**Background**
Molecular biology laboratories spin small tubes for seconds or minutes many times a day, and the large centrifuge is usually shared and down the corridor. We want a mini centrifuge that stands beside the pipettes, for one user at a time.

**Goals**
- Take at least ten 1.5 or 2 mL microtubes (body 10.8 mm, rim 13 mm, up to 41 mm long; standard hole 11.0 to 11.2 mm) and at least three 8-tube 0.2 mL PCR strips (pitch 9 mm, hole 6.2 mm), with no change of parts between them.
- Also take single 0.5 mL and 0.2 mL tubes (holes 8.1 and 6.2 mm).
- Reach at least 5,500 g at the tips of microtubes and strips. Also run gently, at 2,500 rpm or less.
- Come to rest from top speed within 30 s.
- Open with one finger, at 8 N or less, and stay open. The unit must not slide on a dry bench meanwhile.
- Let the user see whether the rotor has stopped.
- Speed and time are set and read at the front, with gloves on.
- The rotor comes off without tools for washing.

**Constraints**
- Closed, at most 200 mm wide, 235 mm deep and 145 mm high; at most 1.8 kg.
- Fed by our stock 24 V DC adapter, plug 5.5 x 2.5 mm; at most 50 W.
- Opening the lid cuts the motor's supply before the gap at the front reaches 5 mm, whatever the software does.
- Wiped with 70% ethanol. Spilt samples must not run into the drive.
- 10,000 units a year, at a works cost of 65 euros or less.
- We are a laboratory equipment firm with our own assembly, test bench and toolroom. Regular suppliers do sheet metal, machining, die casting, extrusion, plastic and rubber moulding, presswork, springs, plating, painting, printed prototypes and electronics.

# The design

### Speed, radius and what they load

Acceleration at a tube's tip is ω²r. A 1.5 mL tube hung at 45 degrees from a 32.5 mm circle ends 60 mm from the axis. The nearest strip tips lie at about 58 mm. At 9,000 rpm those would see 5,300 g, which is too little. At 10,000 rpm (1,047 rad/s) they see 6,500 g and the microtubes 6,700 g. So the top speed is 10,000 rpm.

A full 2 mL tube weighs about 3.4 g with its mass near 48 mm: 0.0034 x 1,047² x 0.048 = 180 N. Imbalance matters as much. One gram of difference between opposite tubes pulls with 53 N, while the whole unit weighs about 15 N.

### One rotor for tubes and strips

Two exchangeable rotors would each be simpler, but the brief rules out changing parts, and a second rotor costs another mould. I put both patterns on one rotor. Twelve microtubes stand in a round dish, and four strips stand on square wings above and outside it. Twelve tubes can be balanced in twos, threes or fours. Strips need partners opposite, so three become four. Neighbouring microtube holes are 16.8 mm apart, which leaves about 3 mm between the capped 13 mm rims.

Milling this rotor from aluminium means 44 slanted holes each, or 440,000 a year, which the cost aim doesn't allow. It is moulded in PA6-GF30. In every slanted hole the mould's halves shut off on each other along short flats, so the tool needs no slides. A closed ring under the dish, 3.7 mm thick, backs the microtubes, and twelve ribs tie it to the floor.

Single small tubes go in loose polypropylene sleeves with the outside of a microtube.

### The drive reaches up between the tubes

The tubes lean outward and down, which leaves a hollow under the rotor. The top of the drive reaches up into it, through a tower in the middle of the bowl. If the tubes ran wholly above the tower's lip, with 4 mm of clearance, the rotor would rise by 18 mm and the 20 mm shaft would grow to 38 mm. Every imbalance would then rock the motor on a longer lever.

The motor is a bought brushed 24 V type of 35 W with a free speed of 13,000 rpm, 30% above need. A brushless motor would last longer, but needs a dearer driver.

### Letting the rotor find its own centre

Bolted rigidly, that 53 N would shake the unit across the bench. I hang the motor plate on three hollow silicone barrels, each 0.9 N/mm sideways. About 0.35 kg of motor, plate and loaded rotor on 2.7 N/mm resonates at 88 rad/s, or 840 rpm. Rocking modes lie higher, by estimate under 1,800 rpm. All working speeds, from 2,000 rpm up, then lie above resonance.

Floating needs room. The rotor's underside runs 4 mm above the tower's lip, and the tubes pass the tower's shoulder by 4 mm. A ring on the base stops the motor after 1.5 mm when a hand bears on the rotor.

### Seating a rotor that comes off by hand

A cone alone would centre the rotor but let its height wander: 0.05 mm of radius becomes 0.19 mm of height at 15 degrees a side. So a flat shoulder on the turned aluminium hub carries the rotor, and the cone only centres it, with 0.05 mm of play a side. For a 60 g rotor that play costs 0.06 x 0.00005 x 1,047² = 3.3 N. Two acetal tabs snap over the rotor's hub, draw it down and drive it. Squeezing them frees it.

### Opening with one finger

The lid is clear smoked polycarbonate, 2.4 mm thick, so the rotor stays visible. Its torsion spring has 13.5 turns of 1.2 mm wire at 6 mm mean diameter: 1.35 N mm per degree x 102 degrees = 137 N mm, about a third above the lid's weight. Tails on the hinge knuckles land on the rear panel at 97 degrees, where weight holds the lid open.

A hook fixed to the button would have to reach 18 mm above it, and would tilt the button in its short guide. I use a rocking lever instead. The button pushes it 38 mm above its axle, and the hook sits at 56 mm, so 2 mm of stroke draws the hook back by 3 mm. It overlaps the lid's sill by 1.6 mm. The spring gives about 3 N at rest and 6 N pressed.

On rubber with a friction of 0.5, 1.5 kg resists 7.4 N. Without ballast half that mass would be gone, and friction alone would hold less than the button's 6 N. Two steel discs supply 0.76 kg.

### Cutting power without software

The lid's rim presses a plunger whose cam works a 5 A roller microswitch in the motor's own supply. At 40 W the current is 1.7 A. The open switch also puts a braking resistor across the motor.

With the lid shut the rotor would still coast on friction alone. So a 5 A changeover relay on the main board, between the driver and the lid switch, puts the same resistor across the motor. It is pulled in only during a run, and drops out to brake when the run ends or the supply fails. The model shows the board bare, still without relay and resistor.

### Knob and display in one place

A separate display and keys would need more openings in a curved front. A hollow encoder lets the display stand still on a stem inside the turning ring. Pressing the display starts the run. Touch pads behind the wall choose speed or time.

### Housing, spills and processes

A separate bowl would add a mould and a seam that could leak. Outer wall, bowl and tower are therefore one ABS moulding with 2 mm walls and at least 1 degree of draft on them. The tower's top slopes outward, and a lip about 2 mm high surrounds the shaft hole.

At 10,000 a year moulding pays for the shaped plastic pieces: ABS for shell, base and controls, acetal for latch, lid plunger and rotor clip. Ballast and motor plate are stamped from galvanised steel. Feet and isolators are compression moulded. Motor, switches, encoder, display, socket and screws are bought. One tapping screw, 2.9 x 9.5, serves fifteen places.

### Order of assembly

1. Build the drive on the bench with its hub and clip, and hang it in the upturned housing.
2. Add the touch pads and button, then the front frame with latch and knob board.
3. Add the switch holder, knob ring and display.
4. Fit power switch, socket and main board, and plug the leads.
5. Screw on the base with ballast and foot ring, and press in the suction feet.
6. Push on the rotor, then fit the lid with its spring and drive the hinge pin.

### Check against the brief

- **Capacity:** met, 12 microtubes and four strips together, where ten and three are asked; sleeves for single tubes.
- **Force:** 6,500 g at the worst strip tip at 10,000 rpm; that the motor holds this speed with a full rotor is to be tested.
- **2,500 rpm or less:** the range starts at 2,000 rpm; to be tested, since it rests on the estimated rocking modes.
- **Stop within 30 s:** to be tested. An estimated time constant of 3.4 s gives 16 s to 1% of speed.
- **Opening force:** about 6 N by calculation; friction to be tested. The lid stays open at 97 degrees.
- **No sliding:** 7.4 N against 6 N; to be tested on real benches.
- **Rotor visible; removed without tools:** whether the black rotor is seen to stop through the smoked lid is to be tested; removal is met, by squeezing two tabs.
- **Gloved setting:** knob and display press suit gloves; the touch pads are to be tested.
- **Size:** met, 177 x 210 x 128 mm over knob and rocker, within 200 x 235 x 145 mm.
- **Mass:** met, 1.5 kg of at most 1.8 kg.
- **Supply:** plug met; 40 W rated, to be tested.
- **Lid cut-off:** estimated at 2 to 3 mm, to be tested. The plunger's full travel ends at 4.6 mm.
- **Ethanol and spills:** to be tested. There is no gasket.
- **Cost:** not costed; parts, assembly and shares of the moulds must be added up against the 65 euros before release. The moulded rotor without slides, brushed motor, one-piece housing and common screw serve it.

Weak spots, of which the first two must be cured and the others I accept; the model still lacks the latch block and the strengthened rotor:
- The lid isn't locked, so a user can open it while the rotor turns. This need is missed: before release the latch must be blocked until the rotor stands still, also in a power cut. Still to be worked out are a block that holds without current yet lets the hook yield when the lid is shut, a signal of standstill that outlasts the supply, and a way to free the samples if the power stays off.
- Stress at the rotor's notches is estimated at 35 MPa, above the 30 MPa I would like. It needs an overspeed and repeated-start test, and containment of a broken rotor needs its own. This need is missed too: before release the rotor must be strengthened to bring the stress down to 30 MPa, and must then pass these tests. Still to be worked out is where material helps the notches, since a ring grown far outward would run under the strips' holes and keep the mould's halves from parting. Slowing to 9,250 rpm would also give 30 MPa, but would leave 5,550 g at the strips, and half a percent less speed would then miss the brief.
- Drooping tubes pass the tower by only about 2.5 mm at rest.
- The plunger lifts its side of the latched lid by about 1 mm.
- The slide for the hook's pocket leaves a small window in the lid's rear wall.

design.py (build123d, millimetres) builds the pieces and their assembly, and ends with product, the parts list, where each made piece names the folder of its shop programs. Its other words: bodies: what moves as one, the first standing still; joins: how the copies of a body hold; joints: a tree, each at 0 in the pose drawn; after: joints that move first; holds_by: the pair that keeps a setting, or hand, or load; loose: taken away before the rest moves; stops: copies that meet at the end of a range; followers: pushed along until they touch; springs: their two ends; cables: drawn only; order: each copy with the way it comes from, and how far; show: about six seconds of the product at work; comes_out: pulls right out; beside: lies by the product; tube: a soft hose that may be pinched shut; pushed: stays until it is moved on; limbs: a latch, tab or flap that bends as part of its piece; yearly: how many are made in a year; spec: the ratings, loads, sizes and flows of such a product. Part 1 of 2:

FILE: design.py
"""Digital mini centrifuge, 2,000 to 10,000 rpm, for 12 microtubes and four PCR strips."""
import math
from functools import cache

from build123d import *


# Egg-shaped plan and wavy seam, every 15 degrees from the front to the rear
NOSE = [1, 0.76, 0.49, 0.27, 0.11, 0.03, 0, 0, 0, 0, 0, 0, 0]
WAVE = [19, 14, 7.7, 3.5, 1.2, 0.2, 0, 0, 0.1, 0.7, 3, 4.5, 4.5]

# Housing; an outline is (radius, height, nose, share of the wave)
WALL, DRAFT = 2, 1
SHUT_OFF = 3  # lean of the faces on which a mould's halves shut
HEM_Z, SEAM_Z, RIM_Z = 5.5, 54.5, 80
HEM = (88.7, HEM_Z, 9, 0)
CREASE = (85.2, 51.2, 3.7, 1)
SEAM = (82.5, SEAM_Z, 3.8, 1)
LEDGE = (72.5, SEAM_Z, -1, 0.4)
COLLAR_R, COLLAR_FOOT_R, COLLAR_FOOT_Z, RIM_R = 76.5, 77.9, 50, 1.2
CORNER_R = WALL / 2  # blends the knob's boss into the wall; the same in the other corners between walls
BOWL_R, BOWL_FOOT_R, BOWL_Z = 70.8, 69, 48
TOWER_R, TOWER_Z = 38.5, 70
TOWER_RISE, TOWER_HOLE, LIP_Z = 2, 25, 73.5  # the top sheds spills, and a lip keeps them out of the hole
BLOCK_W, BLOCK_Y, BLOCK_Z = 62, 94.2, 59.5  # hinge block, at its foot
BOSS_Z, BOSS_D, PILOT = 36, 6.2, 2.3  # screw bosses under the bowl
BASE_SCREWS = [(-41, -51), (41, -51), (-41, 45), (41, 45)]
FRAME_SCREWS = [(-20, -61), (20, -61)]
ROCKER_AT, SOCKET_AT, VENT_Z = (-13, 23), (13, 23), 45  # x and z on the rear panel
PAD_AT, PAD_TURN, PAD_LEAN, PAD_SIZE, PAD_R, PAD_HOLE = (33.3, -82, 30), 27, 7, (14, 12, 0.3), 2, 1.5  # touch pads

# Lid: (radius, height, nose) from the skirt to the crown
DOME = [(82.7, 50, 5.5), (81.9, 64, 5.5), (79.9, 80, 4.5), (75.8, 94, 2.3), (68.4, 106, 0.8), (57.5, 115.7, 0),
        (45, 121.6, 0), (31, 125.1, 0), (16.5, 127.2, 0), (2, 128, 0)]
LID_WALL, LID_GAP, LID_OPEN = 2.4, 0.1, 97
HINGE_Y, HINGE_Z, PIN_D, PIN_L = 88, 64.5, 4, 58
PIN_PROFILE = [(0, 0), (PIN_D / 2 - 0.4, 0), (PIN_D / 2, 1), (PIN_D / 2, PIN_L - 0.3), (PIN_D / 2 - 0.3, PIN_L), (0, PIN_L)]
CHEEK_HOLE, KNUCKLE_HOLE = PIN_D - 0.02, PIN_D + 0.2  # knuckles and spring are packed with damping grease
CHEEK_X, CHEEK_T, KNUCKLE_X, KNUCKLE_T, KNUCKLE_R = 27.3, 3.8, (11.6, 23.5), 3.2, 4.1
TAIL_L, TAIL_T = 9.5, 3  # each knuckle's tail lands flat on the rear panel when the lid is open
COIL_WIRE, COIL_R, COIL_PITCH, COIL_TURNS, COIL_LEG, COIL_FREE = 1.2, 3, 1.3, 13.5, 9, 102  # lid spring
COIL_L, LEG_SEAT = COIL_PITCH * COIL_TURNS, 6.5  # so much of each leg lies on its seat
NOTCH_W, NOTCH_Z = 20.2, HINGE_Z + COIL_R + COIL_WIRE / 2
CATCH_Y, CATCH_W, CATCH_T, CATCH_Z = -82.4, 13, 1.9, 73.6  # rear face and top of the sill inside the lid's rim

# Release button and latch
BUTTON_Y, BUTTON_Z, BUTTON_W, BUTTON_H, BUTTON_L, BUTTON_ARCH, EAR_T, STROKE = -85, 55.5, 23, 6, 9.3, 1, 1.2, 2
PIVOT_Y, PIVOT_Z, AXLE_D, AXLE_L, LEVER_W, LEVER_T, LEVER_WINDOW = -77.7, 17.5, 2.3, 30, 24, 2.2, (13, 22)
LATCH_Z, LATCH_W, LATCH_H, LATCH_WALL, LATCH_FLOOR, LATCH_STEM = 56, 12, 8.4, 1.2, 1.8, 3.4  # cup round the spring
HOOK_W, HOOK_T, HOOK_TOP, HOOK_RAMP, BARB, BARB_PLAY, BUND_Z = 9, 2, 77.6, 28, 1.6, 0.3, 71
FRAME_Y, FRAME_T, FRAME_W, FRAME_FOOT, FRAME_REST, FRAME_WINDOW = -74.3, 2.2, 58, 14.6, 3, (12, 20)
SPRING_D, SPRING_WIRE, SPRING_FREE, SPRING_L = 5, 0.5, 11.1, FRAME_Y - BUTTON_Y - LATCH_FLOOR

# The lid's rim presses a plunger on the left of the ledge, whose cam works the lid switch; its y points inward
PLUNGER_R, PLUNGER_TURN, PLUNGER_D, PLUNGER_TOP, PLUNGER_LIFT = 81, -57, 2.5, 56, 3.5
STEM_Z, BAR_T, BAR_Y, BAR_Z, CAM_Y, CAM_Z, CAM_RAMP = 17, 3, (-2, 1.5), (37, 47.5), 4.2, 41.8, 40
POP_D, POP_WIRE, POP_FREE, POP_L = 4, 0.35, 17, 9  # the plunger's spring, light so that it hardly twists the latched lid
SWITCH_Y, SWITCH_Z, SWITCH_PRESSED = 18.4, 35, 9.6  # the switch's holes, and how far the cam turns its lever
HOLDER_H, HOLDER_OUT, HOLDER_SCREWS = 18, 10.8, (1, -10)

# Knob; lengths along its axis are taken from the face of the knob board
KNOB_Y, KNOB_Z, KNOB_D, KNOB_BORE, KNOB_WALL = -80.6, 30.5, 31.6, 27.2, 1.4
KNOB_SEAM, KNOB_GAP, KNOB_FACE, WINDOW_D, WINDOW_T = 21.7, 0.4, 30.2, 28.6, 1.5
ENCODER_D, ENCODER_H, ENCODER_BORE, DIAL_D, DIAL_FLATS, DIAL_H, DIAL_GRIP = 25, 4.5, 15, 19.5, 18.3, 4, 3.5
TACT_H, TACT_PLAY, TACT_TRAVEL, PRESS_STOP, CUP_Z, CUP_WALL, OLED = 4.3, 0.15, 0.25, 0.8, 24.2, 1.2, (18.5, 18.1, 2.8)
CUP_D = WINDOW_D - 1  # the display's cup stands back behind the window, so that its gate clears the ring
LEG_Y, LEG_W, LEG_T, LEG_L = 5.5, 4, 1.1, 3.4  # snap legs of the display carrier

# Boards
BOARD_T, KNOB_BOARD, KNOB_SCREWS = 1.6, (52, 30), [(-16.5, 0), (16.5, 0)]
KNOB_PLUG, LEAD_SLOT = (22.3, -8.5), 3
KNOB_SLOTS = [(0, LEG_Y + 0.85, LEG_W + 0.2), (LEAD_SLOT / 2, -LEG_Y - 0.85, LEG_W + 1 + LEAD_SLOT)]  # for the legs and the display's flat flex
MAIN_X, MAIN_BOARD, MAIN_SCREWS = 46, (48, 76), [(-16, -33), (-16, 33), (14, -25), (14, 25)]
PLUGS = {"power": (-6.5, 32.5), "motor": (-19.5, 23), "lid": (-19.5, 12), "knob": (-5, -34), "touch": (5.5, -34), "display": (15.5, -34.5)}

# Drive
MOTOR_Z, MOTOR_D, MOTOR_L, MOTOR_BOSS, MOTOR_TAIL, MOTOR_SCREWS, MOTOR_TAB = 63, 35.8, 50, 13, 3, 25, 11.8
SHAFT_D, SHAFT_L, SHAFT_FLAT = 3.175, 20, 1.2
PLATE_D, PLATE_T, PLATE_VENT, MOUNT_R, MOUNT_HOLE = 70, 2, 8, 26.5, 10.6
POST_D, POST_Z, WASHER_T, MOTOR_FLOAT = 6.2, 53.5, 0.8, 1.5
ISOLATOR_D, ISOLATOR_WALL, ISOLATOR_BELLY = 14.2, 0.8, 5.5
CORE_PEG, CORE_PEG_L, CORE_PRESS, CORE_D, CORE_H, CORE_L, SET_SCREW_Z = 9, 4.5, 0.08, 14, 9, 19.5, 7.7
SHOULDER, RELIEF = 2, 2  # the rotor lies on the core's shoulder, in a recess so deep, and so can't wedge on the cone
CONE, CONE_D, CONE_PLAY = 15, 11, 0.05  # half angle and mouth of the cone that centres the rotor, and its play a side
CORE_BORE, CORE_DEPTH, CORE_PILOT = 3.2, 14.5, 2.8  # the shaft's end seats on the step at the end of the bore
CORE_Z = MOTOR_Z + SHAFT_L - CORE_DEPTH
CLIP_D, CLIP_T, TAB_X, TAB_LEAN, TAB_W, TAB_T, TAB_H, TAB_SQUEEZE = 20, 2.5, 9.3, 0.12, 5.3, 1.6, 21.5, 6
BARB_X, BARB_SLOPE, BARB_PRESS = 10.7, 25, 0.25  # the seated rotor still bends each tab by BARB_PRESS

# Rotor; heights are taken from its seat, and its slopes rise at 45 degrees
SEAT_Z, ROTOR_T, WING_T, ROTOR_R, TILT = CORE_Z + CORE_H, 3, 3.6, 61.5, 45
FLOOR_A, DECK_A, WING_A, WING_L, WING_TIP = 26.5, 39, 47.5, 80, 4  # from the axis to the edge of floor, deck and wings
DECK_Z, WING_Z = (ROTOR_T + (a - FLOOR_A) * math.tan(math.radians(TILT)) for a in (DECK_A, WING_A))
DISH_STOCK, DISH_FOOT, GROOVE_Z = 0.4, 31.2, 13.4  # the dish stands over the seats of the tubes' rims; its underside runs from foot to groove
SKIRT_R, SKIRT_T, SKIRT_Z = 41.4, 3.7, 4.5  # a closed ring under the dish backs the tubes and takes their pull
TIE_T, TIE_FLARE = 2.4, 3  # ribs between the tubes tie the ring to the floor
HUB_W, HUB_H = 23, 7
SLOT_X, SLOT_W, POCKET_AT, POCKET_D = 9.55, 6.3, 7.7, 4.4  # slot for the tabs, and cores under the hub's corners
TUBES, TUBE_A, TUBE_HOLE = 12, 32.5, 11.1  # standard hole for 1.5 and 2 mL microtubes, 11.0 to 11.2
STRIP_A, STRIP_TUBES, STRIP_PITCH, STRIP_HOLE = 43.7, 8, 9, 6.2  # standard pitch and hole for 0.2 mL PCR strips
TUBE_SPOT, LEAD_IN, TUBE_FLAT, STRIP_FLAT = 13.6, 0.5, (2.6, 3, 1.5), (2.2, 2.2, 0.8)  # the flats reach so far uphill and downhill, and end in this radius
ROUND_ON = 15  # degrees that a hole stays round past the tangents from the ends of its flats

# Adapters for single small tubes, with the outside of a standard microtube
ADAPTER_D, ADAPTER_L, RIM_D, RIM_T = 10.8, 19, 13, 1.2
HALF_ML_HOLE, PCR_CONE, PCR_CONE_L = 8.1, 17, 11  # standard hole for 0.5 mL tubes, and the cone of 0.2 mL tubes
ADAPTER_ROWS = (-82, 106), (-82, 134)

# Base and feet
BASE_Z, BASE_T, BASE_RIM, WELL_D, WELL_DROP, PILLAR_D, PILLAR_BORE = 6, 2.2, 5, 44, 3.5, 11.5, 7.6
BALLAST_D, BALLAST_T, BALLAST_BORE, BALLAST_SCREWS = 154, 3, 50, [(0, -48), (0, 48)]
NUB_RING, NUB_PLACES, NUB_GAPS, NUB_D, BAND_T, STUD_D = (80.5, 9), 34, (4, 12, 21, 29), 6.5, 1.5, 4
FOOT_D, FOOT_GIVE = 29, 0.5  # the unit's weight flattens the cups by so much, until the nubs bear

# Lid switch, as sold
MICRO_HX = -8.6  # lever's hinge along x
MICRO_HY = 7.6  # lever's hinge above the mounting holes
MICRO_REACH = 16  # lever's length from its hinge
MICRO_LIFT = 12.5  # lever's slope at rest
MICRO_WIDE = 3.6  # lever width
MICRO_ROLLER = 4.8  # roller diameter, 0 for a plain lever
MICRO_RISE = 3.4  # roller's axis above the lever
MICRO_L = 19.8  # case length
MICRO_H = 10.2  # case height
MICRO_T = 6.4  # case thickness
MICRO_BELOW = 2.9  # mounting holes above the case's foot
MICRO_PITCH = 9.5  # between the mounting holes
MICRO_HOLE = 2.35  # mounting hole
MICRO_PX = -2.5  # plunger from the middle, along x
MICRO_PD = 2  # plunger diameter
MICRO_TX = [-8, 0.8, 8]  # terminals along x
MICRO_TERM_W = 3.2  # terminal width
MICRO_TERM_L = 6.4  # terminal length
MICRO_TERM_T = 0.5  # terminal thickness
MICRO_EYE = 1.6  # hole in the terminal, 0 for none

# Power switch, as sold
ROCKER_L = 21  # rim length, in front of the panel
ROCKER_W = 15  # rim width
ROCKER_RIM = 2  # rim thickness
ROCKER_CUT_L = 19.2  # cut-out length
ROCKER_CUT_W = 13  # cut-out width
ROCKER_PANEL_MIN = 0.8  # thinnest panel
ROCKER_PANEL_MAX = 2.5  # thickest panel
ROCKER_DEPTH = 12.5  # body depth behind the panel's front, without the tabs
ROCKER_TILT = 10  # tilt of the rocker to either side
ROCKER_TAB_W = 4.8  # width of the push-on tabs
ROCKER_TAB_L = 7.5  # length of the tabs
ROCKER_TABS = [[0, 0], [7, 0]]  # tabs' places, x and y
ROCKER_TAB_T, ROCKER_FLOOR = 0.8, 1.5  # thickness of the tabs, and of the floor that holds them
ROCKER_WELL = 2.4  # the rocker's ends land so far behind the panel's front
ROCKER_STEM_W, ROCKER_STEM_L, ROCKER_PEG_D, ROCKER_PEG_AT = 4, 7.7, 1, 7  # hollow stem under the rocker's pivot, with a peg on each side
SNAP_D, SNAP_L, SNAP_WALL, SNAP_LIFT = 2.5, 7, 0.2, 0.6  # ball-nosed plunger in the stem
SNAP_COIL, SNAP_WIRE, SNAP_FREE, SNAP_RATE = 2, 0.3, 10.5, 1.36  # spring of 12 active turns inside that plunger
BLADE_L, BLADE_W, BLADE_T, BLADE_Z, BLADE_TILT = 13, 5.6, 0.5, -8.5, 15  # contact blade, which see-saws on the middle tab's edge
FORK_GAP, FORK_W, FORK_H, CONTACT_X, CONTACT_D, CONTACT_H = 2.05, 1, 3.5, 5.2, 2, 0.5  # its forks for the pegs, and its silver contact

LOW = (Align.CENTER, Align.CENTER, Align.MIN)
HIGH = (Align.CENTER, Align.CENTER, Align.MAX)


def tan(degrees):
    return math.tan(math.radians(degrees))


def polar(radius, degrees):
    return radius * math.cos(math.radians(degrees)), radius * math.sin(math.radians(degrees))


def outline(radius, z, nose=0, wave=0):
    """The egg-shaped plan at one height, lifted by a share of the wave."""
    steps = [abs(k - 12) for k in range(24)]
    points = [(*polar(radius + nose * NOSE[s], 90 + 15 * k), z + wave * WAVE[s]) for k, s in enumerate(steps)]
    return Wire([Edge.make_spline(points, periodic=True, parameters=list(range(25)))])


def ruled(*outlines):
    return Solid.make_loft([outline(*o) for o in outlines], ruled=True)


def turned(*corners):
    """A solid of revolution about z through (radius, z) corners; a third number rounds that corner."""
    with BuildPart() as solid:
        with BuildSketch(Plane.XZ) as profile:
            Polygon(*[c[:2] for c in corners], align=None)
            for r, z, radius in (c for c in corners if len(c) == 3):
                fillet(profile.vertices().sort_by_distance((r, z))[0], radius)
        revolve(axis=Axis.Z)
    return solid.part


def post(d, z0, z1, draft=0.5):
    """A round post or core pin, d across at z0, that narrows toward z1."""
    r = d / 2
    return turned((0, z0), (r, z0), (r - abs(z1 - z0) * tan(draft), z1), (0, z1))


def rib(w, t, z0, z1, draft=0.5):
    """A rectangular rib, w by t at z0, that narrows toward z1."""
    less = 2 * abs(z1 - z0) * tan(draft)
    return Solid.make_loft([Wire.make_rect(w, t, Plane.XY.offset(z0)), Wire.make_rect(w - less, t - less, Plane.XY.offset(z1))], ruled=True)


def facing(y, z, x=0):
    """A place whose z points to the front and whose y points up."""
    return Pos(x, y, z) * Rot(90, 0, 0)


def rear_y(z):
    return BLOCK_Y - (z - HEM_Z) * tan(DRAFT)


def on_rear(x, z):
    return Pos(x, rear_y(z), z) * Rot(DRAFT - 90, 0, 0)


def on_wall(side):
    """The seat of a touch pad; its z points into the housing."""
    x, y, z = PAD_AT
    return Pos(side * x, y, z) * Rot(0, 0, side * PAD_TURN) * Rot(-90 - PAD_LEAN, 0, 0)


def on_slope(a, turn):
    """A tube's seat on the rotor, a from the axis; its z points out of the tube's mouth."""
    return Rot(0, 0, turn) * Pos(a, 0, ROTOR_T + (a - FLOOR_A) * tan(TILT)) * Rot(0, -TILT, 0)


def on_ring(degrees):
    """A place on the ring of nubs, so many degrees from the rear."""
    step, part = divmod(abs(degrees - 180) / 15, 1)
    nose = NOSE[int(step)] * (1 - part) + NOSE[int(step) + 1] * part
    return polar(NUB_RING[0] + NUB_RING[1] * nose, 90 + degrees)


HINGE = Pos(0, HINGE_Y, HINGE_Z) * Rot(0, 90, 0)
PLUNGER = Rot(0, 0, PLUNGER_TURN) * Pos(0, -PLUNGER_R)
SWITCH = PLUNGER * Plane((-MICRO_T / 2, SWITCH_Y, SWITCH_Z), x_dir=(0, 0, 1), z_dir=(1, 0, 0)).location  # upright, its roller toward the plunger
HOLDER_BOSSES = [tuple((SWITCH * Pos(0, y, -HOLDER_OUT)).position)[:2] for y in HOLDER_SCREWS]
MOUNTS = [polar(MOUNT_R, 90 + 120 * k) for k in range(3)]
BOARD_SCREWS = [(MAIN_X + x, -y) for x, y in MAIN_SCREWS]
TUBE_SEATS = [on_slope(TUBE_A, 360 / TUBES * k) for k in range(TUBES)]
STRIP_SEATS = [on_slope(STRIP_A, 90 * k) for k in range(4)]
RING_PLACES = [on_ring((k + 0.5) * 360 / NUB_PLACES) for k in range(NUB_PLACES)]
NUBS = [p for k, p in enumerate(RING_PLACES) if k not in NUB_GAPS]
STUDS = [RING_PLACES[k] for k in (1, 5, 8, 11, 15, 18, 22, 25, 28, 32)]


@cache
def housing_form(inset):
    """The housing as a solid, less a skin of that thickness."""
    hem_r, hem_z, *hem = HEM
    with BuildPart() as block:  # hinge block and rear panel
        with BuildSketch(Plane.XY.offset(HEM_Z - inset)):
            with Locations((0, BLOCK_Y - inset)):
                RectangleRounded(BLOCK_W - 2 * inset, 40, 4 - inset, align=(Align.CENTER, Align.MAX))
        extrude(amount=BLOCK_Z - HEM_Z, taper=DRAFT)
        if inset:
            fillet(block.edges().group_by(Axis.Z)[-1], CORNER_R)
    with BuildPart() as form:
        add(ruled((hem_r - 0.93 * inset, hem_z - inset, *hem), (CREASE[0] - inset, CREASE[1] - 0.4 * inset, *CREASE[2:]),
                  (SEAM[0] - 0.45 * inset, SEAM_Z - 1.2 * inset, *SEAM[2:]), (LEDGE[0], SEAM_Z - 1.2 * inset, *LEDGE[2:]), (60, TOWER_Z)))
        add(turned((0, COLLAR_FOOT_Z), (COLLAR_FOOT_R - inset, COLLAR_FOOT_Z), (COLLAR_R - inset, RIM_Z - inset), (0, RIM_Z - inset)))
        fillet(form.edges(Select.NEW), CORNER_R + inset)
        add(block.part)
        if not inset:  # where the block meets the wall and the collar
            fillet(form.edges(Select.NEW).sort_by(SortBy.LENGTH)[-3:], CORNER_R)
        add(turned((0, RIM_Z + 1), (BOWL_R + inset, RIM_Z + 1), (BOWL_FOOT_R + inset, BOWL_Z - inset, 13 + inset),
                   (TOWER_R + 2 - inset, BOWL_Z - inset, 5 + inset), (TOWER_R - inset, TOWER_Z - inset, 6 - inset), (0, TOWER_Z + TOWER_RISE - inset)), mode=Mode.SUBTRACT)
    return form.part


def button_outline(more=0):
    """The arched outline of the release button."""
    half = (BUTTON_W - BUTTON_H) / 2
    with BuildSketch() as arch:
        SlotArc(Edge.make_three_point_arc((-half, -BUTTON_ARCH / 2), (0, BUTTON_ARCH / 2), (half, -BUTTON_ARCH / 2)), BUTTON_H + 2 * more)
    return arch.sketch


def front_openings():
    """The knob's bore and the button's hole."""
    with BuildPart() as openings:
        with Locations(facing(KNOB_Y, KNOB_Z)):
            add(post(KNOB_BORE + 0.2, KNOB_SEAM + 10, 6))
        with BuildSketch(Plane(facing(BUTTON_Y - EAR_T - 0.2, BUTTON_Z))):
            add(button_outline(0.25))
        extrude(amount=BUTTON_L)
    return openings.part


def rear_openings():
    """Cut-outs for the rocker switch (19.2 x 13, and 0.2 longer for this wall), the DC socket (M12 with flats) and the vents."""
    with BuildPart() as openings:
        with BuildSketch(Plane.XZ.offset(4 - BLOCK_Y)):
            with Locations(SOCKET_AT):
                Circle(6.1)
                Rectangle(13, 11.2, mode=Mode.INTERSECT)
            with Locations(ROCKER_AT):
                Rectangle(ROCKER_CUT_L + 0.2, ROCKER_CUT_W)
            with Locations((0, VENT_Z)), GridLocations(6, 0, 8, 1):
                SlotOverall(16, 2.5, rotation=90)
        extrude(amount=-6)
    return openings.part


def ledge_openings():
    """The hook's slot and the plunger's hole."""
    with BuildPart() as openings:
        with Locations((0, CATCH_Y + 1.6)):
            add(rib(HOOK_W + 1.3, 7.7, CATCH_Z + 1, BLOCK_Z + 1))
        with Locations(PLUNGER * Pos(0, 0, PLUNGER_TOP + 1)):
            Cylinder(PLUNGER_D / 2 + 0.15, 5, align=HIGH)
    return openings.part


@cache
def make_housing():
    bosses = BASE_SCREWS + FRAME_SCREWS + BOARD_SCREWS + HOLDER_BOSSES
    with BuildPart() as inside:  # what stands inside the shell
        with Locations(*bosses):
            add(post(BOSS_D + 0.3, BOSS_Z + 22, BOSS_Z))
        with Locations(*MOUNTS):
            add(post(POST_D, TOWER_Z - 0.5, POST_Z))
        with Locations(*[(side * (BUTTON_W / 2 + 1.7), BUTTON_Y - EAR_T - 3) for side in (-1, 1)]):
            with Locations((0, 0, BUTTON_Z - 5)):
                Box(1.2, 6, 14, align=LOW)  # stops for the button's ears
        with Locations(PLUNGER * Pos(0, CAM_Y - 1.1)):
            add(rib(BAR_T + 1, 1.2, PLUNGER_TOP, BAR_Z[1] + PLUNGER_LIFT))  # stop for the plunger
        with Locations(on_wall(-1), on_wall(1)):
            with Locations((0, -14)):
                Box(PAD_SIZE[0] + 2, 44, 1.8, align=HIGH)  # flat lands for the touch pads
    with BuildPart() as cheek:
        add(rib(CHEEK_T, 2 * KNUCKLE_R + 1, BLOCK_Z - 1, HINGE_Z + KNUCKLE_R + 0.3))
        fillet(cheek.edges().filter_by(Axis.X).group_by(Axis.Z)[-1], KNUCKLE_R)
    with BuildPart() as housing:
        add(housing_form(0))
        fillet(housing.faces().sort_by(Axis.Z)[-1].edges(), RIM_R)
        with Locations(facing(KNOB_Y, KNOB_Z)):
            add(post(KNOB_D + 1.8, 5, KNOB_SEAM - KNOB_GAP / 2, 3))
        fillet(housing.edges(Select.NEW), CORNER_R)
        with Locations((-CHEEK_X, HINGE_Y), (CHEEK_X, HINGE_Y)):
            add(cheek.part)
        with Locations((0.5 - COIL_L / 2, HINGE_Y - COIL_LEG + LEG_SEAT / 2 - 1.5)):
            add(rib(3, LEG_SEAT + 3, BLOCK_Z, 2 * HINGE_Z - NOTCH_Z))  # seat for the lid spring's lower leg
        with Locations((0, CATCH_Y + 2.2)):
            add(rib(HOOK_W + 4.2, 8, BLOCK_Z + 5, BUND_Z))  # a bund keeps drips on the ledge out of the hook's slot
        add(post(TOWER_HOLE + 2 * WALL, TOWER_Z, LIP_Z, 3))
        add(housing_form(WALL) - inside.part, mode=Mode.SUBTRACT)
        add([front_openings(), rear_openings(), ledge_openings(), post(TOWER_HOLE + 0.2, TOWER_Z - WALL, LIP_Z + 1)], mode=Mode.SUBTRACT)
        with Locations(HINGE):
            Cylinder(CHEEK_HOLE / 2, BLOCK_W, mode=Mode.SUBTRACT)
        with Locations(*[(x, y, BOSS_Z) for x, y in bosses], *[(x, y, POST_Z) for x, y in MOUNTS]):
            Cylinder(PILOT / 2, 10.2, align=LOW, mode=Mode.SUBTRACT)
    return housing.part


@cache
def dome(inset):
    """The lid as a solid, less a skin of that thickness."""
    rows = []
    for before, (r, z, nose), after in zip(DOME[:1] + DOME, DOME, DOME[1:] + DOME[-1:]):
        lean = math.atan2(before[0] - after[0], after[1] - before[1])
        rows.append(outline(r - inset * math.cos(lean), z - inset * math.sin(lean), nose))
    return Solid.make_loft(rows)


@cache
def under_lid(gap):
    """All that lies under the lid's rim: the ledge and the hinge block."""
    r, z, nose, wave = (2 * a - b for a, b in zip(SEAM, LEDGE))
    with BuildPart() as under:
        add(ruled((r + 5, 30, nose), (r, z + gap, nose, wave), (LEDGE[0], z + gap, *LEDGE[2:]), (60, 40)))
        with Locations((0, 85)):
            add(rib(BLOCK_W + 1 + 2 * gap, 36, BLOCK_Z + gap + 0.2, 40, -SHUT_OFF))
    return under.part


def spring_room(more=0):
    """The notch in the lid's rim for its spring."""
    return Pos(0, 85) * rib(NOTCH_W + 2 * (LID_GAP + more), 18, BLOCK_Z - 1, NOTCH_Z + more)


def catch_pocket():
    """The room for the hook's barb over the sill; the slide that forms it leaves a window in the rear wall, below the bowl's rim."""
    tip, back, top = CATCH_Y - BARB - 0.3, HINGE_Y + 30, HOOK_TOP + 0.4
    with BuildPart() as pocket:
        with BuildSketch(Plane.YZ):
            Polygon((tip, CATCH_Z), (back, CATCH_Z), (back, top), (CATCH_Y, top), (tip, CATCH_Z + 1), align=None)
        extrude(amount=HOOK_W / 2 + 0.6, both=True)
    return pocket.part


def on_tail(z, out=0):
    """The point of a knuckle's tail that comes to lie out from the rear panel at height z, taken from the hinge axis with the lid shut."""
    return Vector(rear_y(z) + out - HINGE_Y, z - HINGE_Z).rotate(Axis.Z, LID_OPEN)


def knuckle_underside():
    """A knuckle's lower edge, from the dome round the pin to the tip of its tail, along which the mould parts; its back leans."""
    root, back = on_tail(BLOCK_Z + 0.15), Vector(polar(1, -SHUT_OFF))
    r = root.dot(back)
    with BuildLine() as edge:
        Line((-14, BLOCK_Z + 0.3 - HINGE_Z), (0, -r))
        CenterArc((0, 0), r, -90, 90 - SHUT_OFF)
        Polyline(back * r, root, on_tail(HINGE_Z - TAIL_L))
    return edge.wire()


@cache
def make_lid():
    tip, underside = HINGE_Z - TAIL_L, knuckle_underside()
    with BuildPart() as knuckle:
        with BuildSketch(Plane.YZ):
            with BuildLine():
                add(underside)
                Polyline(on_tail(tip), on_tail(tip, TAIL_T), (-14, 13), underside @ 0)
            make_face()
        extrude(amount=KNUCKLE_T, both=True)
        add(rib(KNUCKLE_T + 0.1, 32, BLOCK_Z - HINGE_Z - 5, 14), mode=Mode.INTERSECT)
    with BuildPart() as knuckles:
        with Locations(*[(side * x, HINGE_Y, HINGE_Z) for x in KNUCKLE_X for side in (-1, 1)]):
            add(knuckle.part)
        with Locations((0, HINGE_Y - COIL_LEG, NOTCH_Z)):
            Box(2 * KNUCKLE_X[0], 2 * LEG_SEAT, WALL, align=LOW)  # seat for the spring's upper leg
        with Locations(HINGE):
            Cylinder(KNUCKLE_HOLE / 2, BLOCK_W, mode=Mode.SUBTRACT)
    with BuildPart() as sill:
        with Locations((0, CATCH_Y - 2)):
            add(rib(CATCH_W, 4.15, RIM_Z + 1, CATCH_Z - CATCH_T))
        chamfer(sill.edges().group_by(Axis.Z)[0].sort_by(Axis.Y)[-1], 0.8, 0.4)
        add(dome(LID_WALL / 4), mode=Mode.INTERSECT)
    with BuildPart() as lid:
        add([dome(0) - under_lid(LID_GAP), knuckles.part])
        add(dome(LID_WALL), mode=Mode.SUBTRACT)
        add(sill.part - under_lid(LID_GAP))
        add([spring_room(), catch_pocket()], mode=Mode.SUBTRACT)
    return lid.part


@cache
def make_hinge_pin():
    """Knurled at its top end, where it is driven into one cheek."""
    return turned(*PIN_PROFILE)


@cache
def make_lid_spring():
    """Torsion spring, a third stronger than the lid's weight; both legs point forward and lie flat on their seats."""
    with BuildPart() as spring:
        with BuildSketch(Plane.YZ.offset(-COIL_WIRE / 2)):
            Circle(COIL_R + COIL_WIRE / 2 + 0.01)
            Circle(COIL_R - COIL_WIRE / 2 - 0.01, mode=Mode.SUBTRACT)
        extrude(amount=COIL_L + COIL_WIRE)
        with Locations(facing(0, -COIL_R), facing(0, COIL_R, COIL_L)):
            Cylinder(COIL_WIRE / 2 - 0.01, COIL_LEG, align=LOW)
    return spring.part


@cache
def make_release_button():
    with BuildPart() as button:
        with BuildSketch():
            add(button_outline())
        extrude(amount=BUTTON_L, taper=DRAFT)
        with Locations((0, 0, BUTTON_L - 70.1)):
            Cylinder(70, 20, rotation=(90, 0, 0), mode=Mode.INTERSECT)  # the face follows the wall
        fillet(button.faces().sort_by(Axis.Z)[-1].edges(), 1)
        with Locations((0, -BUTTON_ARCH / 2)):
            Box(BUTTON_W + 5, 3.4, EAR_T, align=LOW)  # ears that keep it captive
        with BuildSketch():
            add(button_outline(-1.4))
            Rectangle(1, BUTTON_H, mode=Mode.SUBTRACT)  # a web that pushes the latch
        extrude(amount=BUTTON_L - 2.2, taper=DRAFT, mode=Mode.SUBTRACT)
    return button.part


@cache
def make_latch():
    """A lever that rocks on an axle at its foot; the button pushes on the rounded cup."""
    cup, sill, top = (z - PIVOT_Z for z in (LATCH_Z, CATCH_Z + BARB_PLAY, HOOK_TOP))
    back, nose, blade, tip = -LEVER_T / 2, PIVOT_Y - BUTTON_Y, PIVOT_Y - CATCH_Y - 0.3, PIVOT_Y - CATCH_Y + BARB
    with BuildPart() as latch:
        with Locations((0, cup)):
            add(rib(LATCH_W, LATCH_H, back, nose + 1))
        with Locations((0, cup, nose - LATCH_W)):
            Cylinder(LATCH_W, LEVER_W, rotation=(0, 90, 0), mode=Mode.INTERSECT)
        with BuildSketch(Plane.XY.offset(back)):
            Polygon((0, 0), (LEVER_W / 2, 0), (LEVER_W / 2, cup - 12), (LATCH_W / 2 - 1, cup - 3), (0, cup - 3), align=None)
            mirror(about=Plane.YZ)
            with Locations((0, KNOB_Z - PIVOT_Z + 0.5)):  # for the display's snap legs and flex
                RectangleRounded(*LEVER_WINDOW, 2, mode=Mode.SUBTRACT)
        extrude(amount=LEVER_T)
        Cylinder(AXLE_D / 2, AXLE_L, rotation=(0, 90, 0))
        with BuildSketch(Plane.YZ):
            Polygon((cup, blade - HOOK_T), (top, blade - HOOK_T), (top, tip - (top - sill - 0.3) * tan(HOOK_RAMP)), (sill + 0.3, tip), (sill, tip), (sill, blade), (cup, blade), align=None)
        extrude(amount=HOOK_W / 2, both=True)
        with Locations((0, cup)):
            add(rib(LATCH_W - 2 * LATCH_WALL, LATCH_H - 2 * LATCH_WALL, back, nose - LATCH_FLOOR), mode=Mode.SUBTRACT)
            add(post(LATCH_STEM, nose - LATCH_FLOOR, nose - LATCH_FLOOR - 3))
    return latch.part


@cache
def make_coil_spring(d, wire, length):
    return turned((d / 2 - wire, 0), (d / 2, 0), (d / 2, length), (d / 2 - wire, length))


def frame_holes():
    with BuildPart() as holes:
        with Locations(*[Pos(x, BOSS_Z - KNOB_Z + 0.5, FRAME_Y - y) * Rot(90, 0, 0) for x, y in FRAME_SCREWS]):
            Cylinder(1.6, 40, align=LOW)
    return holes.part


@cache
def make_front_frame():
    """Carries the latch and the knob board, which shuts the latch's axle in its cradles; its gussets back onto the bowl."""
    half, foot, top, shelf = FRAME_W / 2, FRAME_FOOT - KNOB_Z, LATCH_Z + LATCH_H / 2 + 0.8 - KNOB_Z, BOSS_Z - KNOB_Z
    board, reach = FRAME_Y - KNOB_Y - BOARD_T, FRAME_Y - FRAME_SCREWS[0][1] - 4.5
    with BuildPart() as gusset:
        with BuildSketch(Plane.YZ):
            Polygon((shelf - 15, -FRAME_T), (top - 1, -FRAME_T), (top - 1.5, -FRAME_REST), (shelf - 1, reach / 2), (shelf - 1.5, reach + 4), align=None)
        extrude(amount=1, both=True)
        add(rib(1.6, 2 * FRAME_W, -FRAME_T, reach), mode=Mode.INTERSECT)
    with BuildPart() as cradle:
        add(rib(2.6, AXLE_D + 3.2, 0, board))
        add(rib(4, AXLE_D + 0.2, board, FRAME_Y - PIVOT_Y - AXLE_D / 2 - 0.05), mode=Mode.SUBTRACT)
    with BuildPart() as frame:
        with BuildSketch():
            Polygon((0, foot), (half, foot), (half, 14), (BUTTON_W / 2 + 1, top), (0, top), align=None)
            mirror(about=Plane.YZ)
            Rectangle(*FRAME_WINDOW, mode=Mode.SUBTRACT)  # the display's flex comes through here, and its snap legs are freed from here
            fillet(vertices(), 2)
        extrude(amount=-FRAME_T)
        with Locations((0, PIVOT_Z - KNOB_Z)), GridLocations(AXLE_L - 2.8, 0, 2, 1):
            add(cradle.part)
        with Locations((0, LATCH_Z - KNOB_Z)):
            add(post(LATCH_STEM, 0, 2.5))
        with Locations((0, BUTTON_Z - BUTTON_ARCH / 2 - KNOB_Z)), GridLocations(BUTTON_W - 1, 0, 2, 1):
            add(rib(1.6, 4, 0, FRAME_Y - BUTTON_Y - STROKE))  # stops for the button
        with Locations(*[(side * 17.5, shelf - FRAME_T / 2) for side in (-1, 1)]):
            add(rib(17.5, FRAME_T + 0.2, -FRAME_T, reach))
        with GridLocations(20, 0, 2, 1):
            add(gusset.part)
        with Locations(*KNOB_SCREWS):
            add(post(5.2, 0, board))
            Cylinder(0.9, 10, mode=Mode.SUBTRACT)
        add(frame_holes(), mode=Mode.SUBTRACT)
    return frame.part


@cache
def make_lid_plunger():
    """Its spring lifts a lid that has not latched, until the switch is off."""
    (outer, inner), (low, high) = BAR_Y, BAR_Z
    with BuildPart() as plunger:
        add(turned((0, STEM_Z), (PLUNGER_D / 2, STEM_Z, 0.5), (PLUNGER_D / 2, PLUNGER_TOP, 0.4), (0, PLUNGER_TOP)))
        with BuildSketch(Plane.YZ):
            Polygon((outer, low), (inner, low), (inner, CAM_Z - (CAM_Y - inner) / tan(CAM_RAMP)), (CAM_Y, CAM_Z), (CAM_Y, high), (outer, high), align=None)
        extrude(amount=BAR_T / 2, both=True)
    return plunger.part


def holder_holes():
    """Upright holes for the holder's two screws and the plunger's stem."""
    with BuildPart() as holes:
        with Locations(*[Pos(BOSS_Z - SWITCH_Z + 0.5, y, -HOLDER_OUT) * Rot(0, -90, 0) for y in HOLDER_SCREWS]):
            Cylinder(1.6, 40, align=LOW)
        with Locations(Pos(WALL + 0.5 - HOLDER_H / 2, SWITCH_Y, MICRO_T / 2) * Rot(0, -90, 0)):
            Cylinder(PLUNGER_D / 2 + 0.15, 40, align=LOW)
    return holes.part


@cache
def make_switch_holder():
    """Sets the switch off from the plunger, whose stem slides through its foot and whose spring stands on it; x points up."""
    inner, outer, half = HOLDER_SCREWS[1] - 4.5, SWITCH_Y + 3, HOLDER_H / 2 + 0.5
    with BuildPart() as holder:
        with BuildSketch():
            Polygon((-half, inner), (half, inner), (half, outer - 1), (-half, outer), align=None)
        extrude(amount=-WALL)
        with Locations(((WALL - HOLDER_H) / 2, SWITCH_Y)):
            add(rib(WALL, 5.6, 0, MICRO_T))
        with Locations((HOLDER_H / 2 - 1, SWITCH_Y - 1)):
            Box(1.6, 6, (MICRO_T - BAR_T) / 2 - 0.2, align=LOW)  # keeps the plunger from turning
        with Locations((BOSS_Z - SWITCH_Z - FRAME_T / 2, sum(HOLDER_SCREWS) / 2)):
            add(rib(FRAME_T + 0.15, 19, -WALL, -HOLDER_OUT - 4))
        with GridLocations(MICRO_PITCH, 0, 2, 1):
            add(post(4.6, -WALL, -7))
            Cylinder(0.9, 16, mode=Mode.SUBTRACT)
        add(holder_holes(), mode=Mode.SUBTRACT)
    return holder.part


@cache
def make_knob_ring():
    """Its shoulder lands on the encoder's dial, to which two flats key it; its neck runs in the housing's boss, and the display's cup keeps it captive."""
    r, neck, sleeve, seat, seam = KNOB_D / 2, KNOB_BORE / 2 - 0.2, DIAL_D / 2 + KNOB_WALL, ENCODER_H + DIAL_H, KNOB_SEAM + KNOB_GAP / 2
    bore, mouth, start = DIAL_D / 2 - 0.045, WINDOW_D / 2 + 0.2, seat - DIAL_GRIP
    inner, outer = CORNER_R, CORNER_R + KNOB_WALL
    with BuildPart() as ring:
        add(turned((bore, start + 0.6), (bore + 0.5, start), (sleeve, start), (sleeve + 0.15, 14, inner), (neck - 0.06, 16, outer), (neck, seam), (r, seam), (r - 0.15, KNOB_FACE, 0.6),
                   (mouth, KNOB_FACE), (mouth - 0.07, seam + 1.2), (neck - KNOB_WALL, seam + 1.2), (neck - 1.5, 16.8, inner), (bore + 0.15, 14.8, outer), (bore + 0.05, seat + 1.2),
                   (bore - 0.8, seat + 1.2), (bore - 0.8, seat), (bore, seat)))
        with BuildSketch(Plane.YZ):
            Polygon((DIAL_FLATS / 2, seat), (DIAL_FLATS / 2, start + 1.2), (bore + 0.1, start + 0.6), (bore + 0.1, seat), align=None)
            mirror(about=Plane.YZ)
        extrude(amount=3.5, both=True)
    return ring.part


def leg_taper():
    """The width of the carrier's legs, which narrows toward their tips."""
    return rib(LEG_W + 0.5, WINDOW_D, TACT_H + TACT_PLAY + 1.6, -LEG_L, SHUT_OFF)


@cache
def make_display_carrier():
    """The display's cup; its stem passes through the encoder, presses the start switch and snaps through the board."""
    r, stem, top, bar = CUP_D / 2, ENCODER_BORE / 2 - 0.12, KNOB_FACE - WINDOW_T, TACT_H + TACT_PLAY
    with BuildPart() as legs:
        with BuildSketch(Plane.YZ):
            Polygon((LEG_Y + 0.07, bar + 1.6), (LEG_Y, -BOARD_T), (LEG_Y - 0.6, -BOARD_T), (LEG_Y - 0.6, -BOARD_T - 0.4), (LEG_Y + 0.2, -LEG_L),
                    (LEG_Y + LEG_T, -LEG_L), (LEG_Y + LEG_T + 0.09, bar + 1.6), align=None)
            mirror(about=Plane.YZ)
        extrude(amount=LEG_W, both=True)
        add(leg_taper(), mode=Mode.INTERSECT)
    with BuildPart() as carrier:
        add(turned((stem - CUP_WALL, bar), (stem, bar), (stem + 0.18, CUP_Z), (r - 0.05, CUP_Z), (r, top), (r - CUP_WALL, top),
                   (r - CUP_WALL - 0.05, CUP_Z + CUP_WALL), (stem - CUP_WALL + 0.19, CUP_Z + CUP_WALL)))
        with Locations((0, 0, bar)):
            Box(2 * stem - CUP_WALL, 4, CUP_WALL, align=LOW)
        with GridLocations(2 * stem - 1.4, 0, 2, 1):  # feet that land on the board before the switch is overloaded
            add(rib(1.1, 3, bar, PRESS_STOP))
        add(legs.part)
    return carrier.part


@cache
def make_window():
    with BuildPart() as window:
        Cylinder(WINDOW_D / 2, WINDOW_T, align=LOW)
    return window.part


@cache
def make_knob_board():
    with BuildPart() as board:
        with BuildSketch():
            RectangleRounded(*KNOB_BOARD, 2)
            with Locations(*KNOB_SCREWS):
                Circle(1.2, mode=Mode.SUBTRACT)
            for x, y, w in KNOB_SLOTS:
                with Locations((x, y)):
                    RectangleRounded(w, 2, 0.5, mode=Mode.SUBTRACT)
        extrude(amount=BOARD_T)
    return board.part


@cache
def make_main_board():
    with BuildPart() as board:
        with BuildSketch():
            RectangleRounded(*MAIN_BOARD, 3)
            with Locations(*MAIN_SCREWS):
                Circle(1.6, mode=Mode.SUBTRACT)
        extrude(amount=BOARD_T)
    return board.part


@cache
def make_touch_pad():
    with BuildPart() as pad:
        with BuildSketch():
            RectangleRounded(*PAD_SIZE[:2], PAD_R)
            Circle(PAD_HOLE / 2, mode=Mode.SUBTRACT)  # for the lead
        extrude(amount=PAD_SIZE[2])
    return pad.part


PLATE_HOLES = [((0, 0), MOTOR_BOSS + 0.1), *[((side * MOTOR_SCREWS / 2, 0), 3.4) for side in (-1, 1)],
               *[(p, MOUNT_HOLE) for p in MOUNTS], *[((-x, -y), PLATE_VENT) for x, y in MOUNTS]]


@cache
def make_motor_plate():
    with BuildPart() as plate:
        Cylinder(PLATE_D / 2, PLATE_T, align=LOW)
        for at, d in PLATE_HOLES:
            with Locations(at):
                Hole(d / 2)
    return plate.part


@cache
def make_isolator():
    """A hollow barrel of 40 Shore A, 0.9 N/mm sideways, so that the drive passes its critical speeds under 1,800 rpm."""
    r, neck, bore, seat = ISOLATOR_D / 2, MOUNT_HOLE / 2, POST_D / 2 - 0.2, MOTOR_Z - POST_Z
    throat, top = neck - ISOLATOR_WALL, seat + PLATE_T + 1.2
    with BuildPart() as isolator:
        with BuildSketch(Plane.XZ):
            with BuildLine():
                Polyline((throat, 1.5), (bore, 1.5), (bore, 0), (neck, 0), (neck, 1))
                ThreePointArc((neck, 1), (r, ISOLATOR_BELLY), (neck + 1, seat))
                Polyline((neck + 1, seat), (neck, seat), (neck, seat + PLATE_T), (neck + 1, seat + PLATE_T), (neck + 1, top), (throat, top), (throat, seat - 0.4))
                ThreePointArc((throat, seat - 0.4), (r - ISOLATOR_WALL, ISOLATOR_BELLY - 0.2), (throat, 1.5))
            make_face()
        revolve(axis=Axis.Z)
    return isolator.part


def core_profile():
    """The hub core's outside, from the end of its peg to its nose."""
    r, peg, seat = CORE_D / 2, (CORE_PEG + CORE_PRESS) / 2, CORE_H + SHOULDER
    neck, nose = (CONE_D / 2 - CONE_PLAY - rise * tan(CONE) for rise in (RELIEF, CORE_L - seat))
    return [(peg - 0.5, 0), (peg, 0.5), (peg, CORE_PEG_L), (r, CORE_PEG_L), (r, seat), (neck, seat), (neck, seat + RELIEF), (nose, CORE_L)]


@cache
def make_hub_core():
    """Its shoulder carries the rotor, its cone centres it, and its knurled peg carries the clip; two opposed M4 set screws keep it balanced, one on the shaft's flat."""
    bore, pilot, end = CORE_BORE / 2, CORE_PILOT / 2, CORE_DEPTH + 1
    with BuildPart() as core:
        add(turned((bore, 0), *core_profile(), (0, CORE_L), (0, end + pilot * tan(31)), (pilot, end), (pilot, CORE_DEPTH), (bore, CORE_DEPTH)))
        with Locations(facing(0, SET_SCREW_Z)):
            Cylinder(2, CORE_D, mode=Mode.SUBTRACT)
    return core.part


def on_barb(x):
    """The point of a barb's sloping underside at x, taken from the tab's root."""
    return x, CORE_H - CLIP_T + HUB_H + (x - SLOT_X - BARB_PRESS) * tan(BARB_SLOPE)


def tab_taper():
    """The width of the tabs, which grows from their barbs to their roots."""
    _, barb = on_barb(BARB_X)
    return rib(2 * CLIP_D, TAB_W, barb, 0, -SHUT_OFF) + rib(2 * CLIP_D, TAB_W, barb, TAB_H)


@cache
def make_rotor_clip():
    """Two tabs drive the rotor by its slot, and their sloping barbs draw it down on the shoulder; spinning presses them outward, and so tightens it."""
    neck, (_, tip) = TAB_X + TAB_LEAN, on_barb(BARB_X)
    with BuildPart() as tabs:
        with BuildSketch(Plane.XZ):
            Polygon((TAB_X - TAB_T - 0.5, 0), (TAB_X, 0), on_barb(neck), (BARB_X, tip), (BARB_X, tip + 0.3), (neck, tip + 3.3), (neck - 0.05, TAB_H),
                    (neck - TAB_T + 0.08, TAB_H), (TAB_X - TAB_T, 0.6), align=None)
            mirror(about=Plane.YZ)
        extrude(amount=TAB_W, both=True)
        add(tab_taper(), mode=Mode.INTERSECT)
    with BuildPart() as clip:
        Cylinder(CLIP_D / 2, CLIP_T, align=HIGH)
        Box(2 * TAB_X, 2 * CLIP_D, CLIP_T, align=HIGH, mode=Mode.INTERSECT)
        Cylinder(CORE_D / 2 - 0.5, CORE_PEG_L - CLIP_T, align=LOW)
        Hole(CORE_PEG / 2)
        add(tabs.part)
    return clip.part


def wing_form(out):
    """The square hollow between the wings, grown by out."""
    side = 2 * (DECK_A + out * tan(TILT / 2))
    return rib(side, side, DECK_Z - out, WING_Z + 3, -TILT)


def dish_form():
    """The round hollow under the deck."""
    floor = FLOOR_A - DISH_STOCK
    return turned((0, ROTOR_T), (floor, ROTOR_T, 3), (floor + (DECK_Z + 0.2 - ROTOR_T) / tan(TILT), DECK_Z + 0.2), (0, DECK_Z + 0.2))


def hub_hollows():
    """The seat for the core's cone and shoulder, and the cores under the hub's corners."""
    with BuildPart() as hollows:
        add([post(CORE_D + 1, 0, SHOULDER, 3), post(CONE_D, SHOULDER, HUB_H, CONE)])
        with GridLocations(2 * POCKET_AT, 2 * POCKET_AT, 2, 2):
            add(post(POCKET_D, 0, HUB_H - 2.5, DRAFT))
    return hollows.part

def tab_slot():
    with BuildPart() as slot:
        with BuildSketch(Plane.XY.offset(HUB_H)):
            RectangleRounded(2 * SLOT_X, SLOT_W + 0.1, 0.5)
        extrude(amount=-HUB_H, taper=0.5)
    return slot.part


def tube_hole(d, up, down, corner):
    """Round where the tube bears, with a short flat each side on which the mould's halves pass each other."""
    r = d / 2
    upper, lower = (90 + ROUND_ON - 2 * math.degrees(math.atan(x / r)) for x in (up, down))
    with BuildPart() as hole:
        with BuildSketch():
            with BuildLine():
                CenterArc((0, 0), r, -upper, 2 * upper)
                CenterArc((0, 0), r, 180 - lower, 2 * lower)
                for side in (-1, 1):
                    Polyline(polar(r, side * upper), (up, side * r), (-down, side * r), polar(r, side * (180 - lower)))
            make_face()
            sides = vertices().group_by(Axis.Y)
            fillet(sides[0] + sides[-1], corner)
        extrude(amount=-1.3 * d)
        add(post(d + 2 * LEAD_IN + 0.2, 0.1, -LEAD_IN - 0.3, 45))
    return hole.part


def wing_corners():
    """What is taken off both ends of a wing to round it."""
    with BuildPart() as corners:
        with BuildSketch(Plane.XY.offset(1)):
            Rectangle(2 * WING_TIP, WING_L + 6)
            with Locations((0.1, 0)):
                RectangleRounded(20, WING_L, WING_TIP, align=(Align.MAX, Align.CENTER), mode=Mode.SUBTRACT)
        extrude(amount=-WING_T - 2)
    return corners.part


def rotor_tie():
    """A rib under the dish that flares into the ring."""
    with BuildPart() as tie:
        with BuildSketch(Plane.XY.offset(GROOVE_Z)):
            with Locations((SKIRT_R - 0.1, 0)):
                Rectangle(14, TIE_T, align=(Align.MAX, Align.CENTER))
                Rectangle(1.5, 10, align=(Align.MIN, Align.CENTER))
            fillet(vertices().sort_by_distance((SKIRT_R, 0))[:2], TIE_FLARE)
        extrude(amount=-GROOVE_Z)
        draft(faces().filter_by(Plane.XY, reverse=True), Plane.XY.offset(GROOVE_Z), -0.5)
        add(turned((0, 0.3), (DISH_FOOT - 1.5, 0.3), (SKIRT_R + 2, SKIRT_Z + 0.5), (SKIRT_R + 2, GROOVE_Z), (0, GROOVE_Z)), mode=Mode.INTERSECT)
    return tie.part


@cache
def make_rotor():
    rim = SKIRT_R + SKIRT_T
    with BuildPart() as rotor:
        add(wing_form(WING_T))
        add(rib(2 * (WING_A + WING_Z), 2 * (WING_A + WING_Z), 0, WING_Z - 0.3, 45), mode=Mode.INTERSECT)
        add(post(2 * ROTOR_R + 0.5, 0, WING_Z, DRAFT), mode=Mode.INTERSECT)  # notches the corners
        add(turned((0, 0), (DISH_FOOT, 0, 5), (SKIRT_R - 0.1, GROOVE_Z, 0.9), (SKIRT_R, SKIRT_Z, 0.8), (rim - 0.12, SKIRT_Z, 1.5), (rim, DECK_Z + 3), (0, DECK_Z + 3)))
        with PolarLocations(0, TUBES, 180 / TUBES):
            add(rotor_tie())
        add([wing_form(0), dish_form()], mode=Mode.SUBTRACT)
        with Locations(*[on_slope(WING_A, 90 * k) for k in range(4)]):
            add(wing_corners(), mode=Mode.SUBTRACT)
        with BuildSketch(Plane.XY.offset(ROTOR_T)):
            RectangleRounded(HUB_W, HUB_W, 3)
        extrude(amount=HUB_H - ROTOR_T, taper=DRAFT)
        add([hub_hollows(), tab_slot()], mode=Mode.SUBTRACT)
        with Locations(*TUBE_SEATS):
            add([post(TUBE_SPOT, 0, 1.4, -TILT - 2), tube_hole(TUBE_HOLE, *TUBE_FLAT)], mode=Mode.SUBTRACT)
        with Locations(*STRIP_SEATS), GridLocations(0, STRIP_PITCH, 1, STRIP_TUBES):
            add(tube_hole(STRIP_HOLE, *STRIP_FLAT), mode=Mode.SUBTRACT)
    return rotor.part


def adapter(bore, *tip):
    """A sleeve that hangs by its rim in the rotor like a microtube; tip runs from the outside round to the bore."""
    return turned((bore / 2, RIM_T - LEAD_IN), (bore / 2 + LEAD_IN, RIM_T), (RIM_D / 2, RIM_T), (RIM_D / 2, 0), (ADAPTER_D / 2, 0), *tip)


@cache
def make_large_adapter():
    """For a 0.5 mL tube."""
    draft = ADAPTER_L * tan(0.55)
    return adapter(HALF_ML_HOLE, (ADAPTER_D / 2 - draft, -ADAPTER_L), (HALF_ML_HOLE / 2 + draft, -ADAPTER_L))


@cache
def make_small_adapter():
    """For a 0.2 mL tube, whose cone bears in it."""
    shoulder, knee = STRIP_HOLE / 2 - 0.1, PCR_CONE_L - ADAPTER_L
    tip = shoulder - PCR_CONE_L * tan(PCR_CONE / 2)
    return adapter(STRIP_HOLE, (ADAPTER_D / 2 - 0.1, knee - 3), (tip + 2.3, -ADAPTER_L), (tip, -ADAPTER_L), (shoulder, knee))


@cache
def base_form(inset):
    """The base's tray as a solid, less a skin of that thickness."""
    r, top = HEM[0] - WALL - 0.35 - 0.8 * inset, BASE_Z + BASE_RIM
    with BuildPart() as form:
        add(ruled((r - 0.3 * inset, BASE_Z + inset, HEM[2]), (r - 0.4, top + inset, HEM[2] - 0.4)))
        with BuildSketch(Plane.XY.offset(BASE_Z + inset)):
            with Locations((0, BLOCK_Y - WALL - 0.3 - inset)):
                RectangleRounded(BLOCK_W - 2 * (WALL + 0.3 + inset), 30, 3, align=(Align.CENTER, Align.MAX))
        extrude(amount=BASE_RIM, taper=DRAFT if inset == 0 else -DRAFT)
        add(post(WELL_D - 2 * inset, BASE_Z + inset, BASE_Z - WELL_DROP + inset, 20))
    return form.part


@cache
def make_base():
    """Hollow pillars take the screws and the feet; the well under the motor lets air in."""
    floor, stop = BASE_Z - WELL_DROP + BASE_T, MOTOR_Z - MOTOR_L - MOTOR_TAIL - MOTOR_FLOAT
    with BuildPart() as base:
        add(base_form(0))
        add(base_form(BASE_T), mode=Mode.SUBTRACT)
        with Locations((0, 0, floor)):  # stops the motor when a hand bears on the rotor
            add(post(MOTOR_BOSS - 2, 0, stop - floor) - post(MOTOR_BOSS - 5, stop - floor, 0))
        with Locations(*BASE_SCREWS):
            add(post(PILLAR_D, BASE_Z + BASE_T, BOSS_Z, DRAFT))
            add(post(PILLAR_BORE, BASE_Z, BOSS_Z - BASE_T, DRAFT), mode=Mode.SUBTRACT)
            Hole(1.6)
        with Locations(*BALLAST_SCREWS):
            Hole(2.25)
        with Locations(*STUDS):
            Cylinder(STUD_D / 2, 2 * (BASE_Z + BASE_T), mode=Mode.SUBTRACT)
        with BuildSketch():
            with PolarLocations(13, 12):
                SlotOverall(10, 2.2)
        extrude(amount=BASE_Z + BASE_T, mode=Mode.SUBTRACT)
    return base.part


BALLAST_HOLES = [((0, 0), BALLAST_BORE), *[(p, PILLAR_D + 1) for p in BASE_SCREWS], *[(p, 4.5) for p in BALLAST_SCREWS]]


@cache
def make_ballast():
    """One of two steel discs that keep the unit on the bench."""
    with BuildPart() as ballast:
        Cylinder(BALLAST_D / 2, BALLAST_T, align=LOW)
        for at, d in BALLAST_HOLES:
            with Locations(at):
                Hole(d / 2)
    return ballast.part


@cache
def make_foot_ring():
    """A rubber band with round nubs below and studs above."""
    (ring, nose), r, under = NUB_RING, NUB_D / 2, BASE_Z - BAND_T
    with BuildPart() as band:
        add(ruled((ring + r + 0.3, under, nose), (ring + r + 0.3, BASE_Z, nose)))
        add(ruled((ring - r - 0.3, 0, nose), (ring - r - 0.3, BASE_Z + 1, nose)), mode=Mode.SUBTRACT)
        with Locations(*NUBS):
            add(turned((0, FOOT_GIVE), (r - 0.05, FOOT_GIVE, r - 0.15), (r, under), (0, under)))
        with Locations(*STUDS):
            add(turned((0, BASE_Z), (STUD_D / 2, BASE_Z), (STUD_D / 2, BASE_Z + BASE_T), (STUD_D / 2 + 0.5, BASE_Z + BASE_T),
                       (STUD_D / 2 - 0.5, BASE_Z + BASE_T + 2), (0, BASE_Z + BASE_T + 2)))
    return band.part
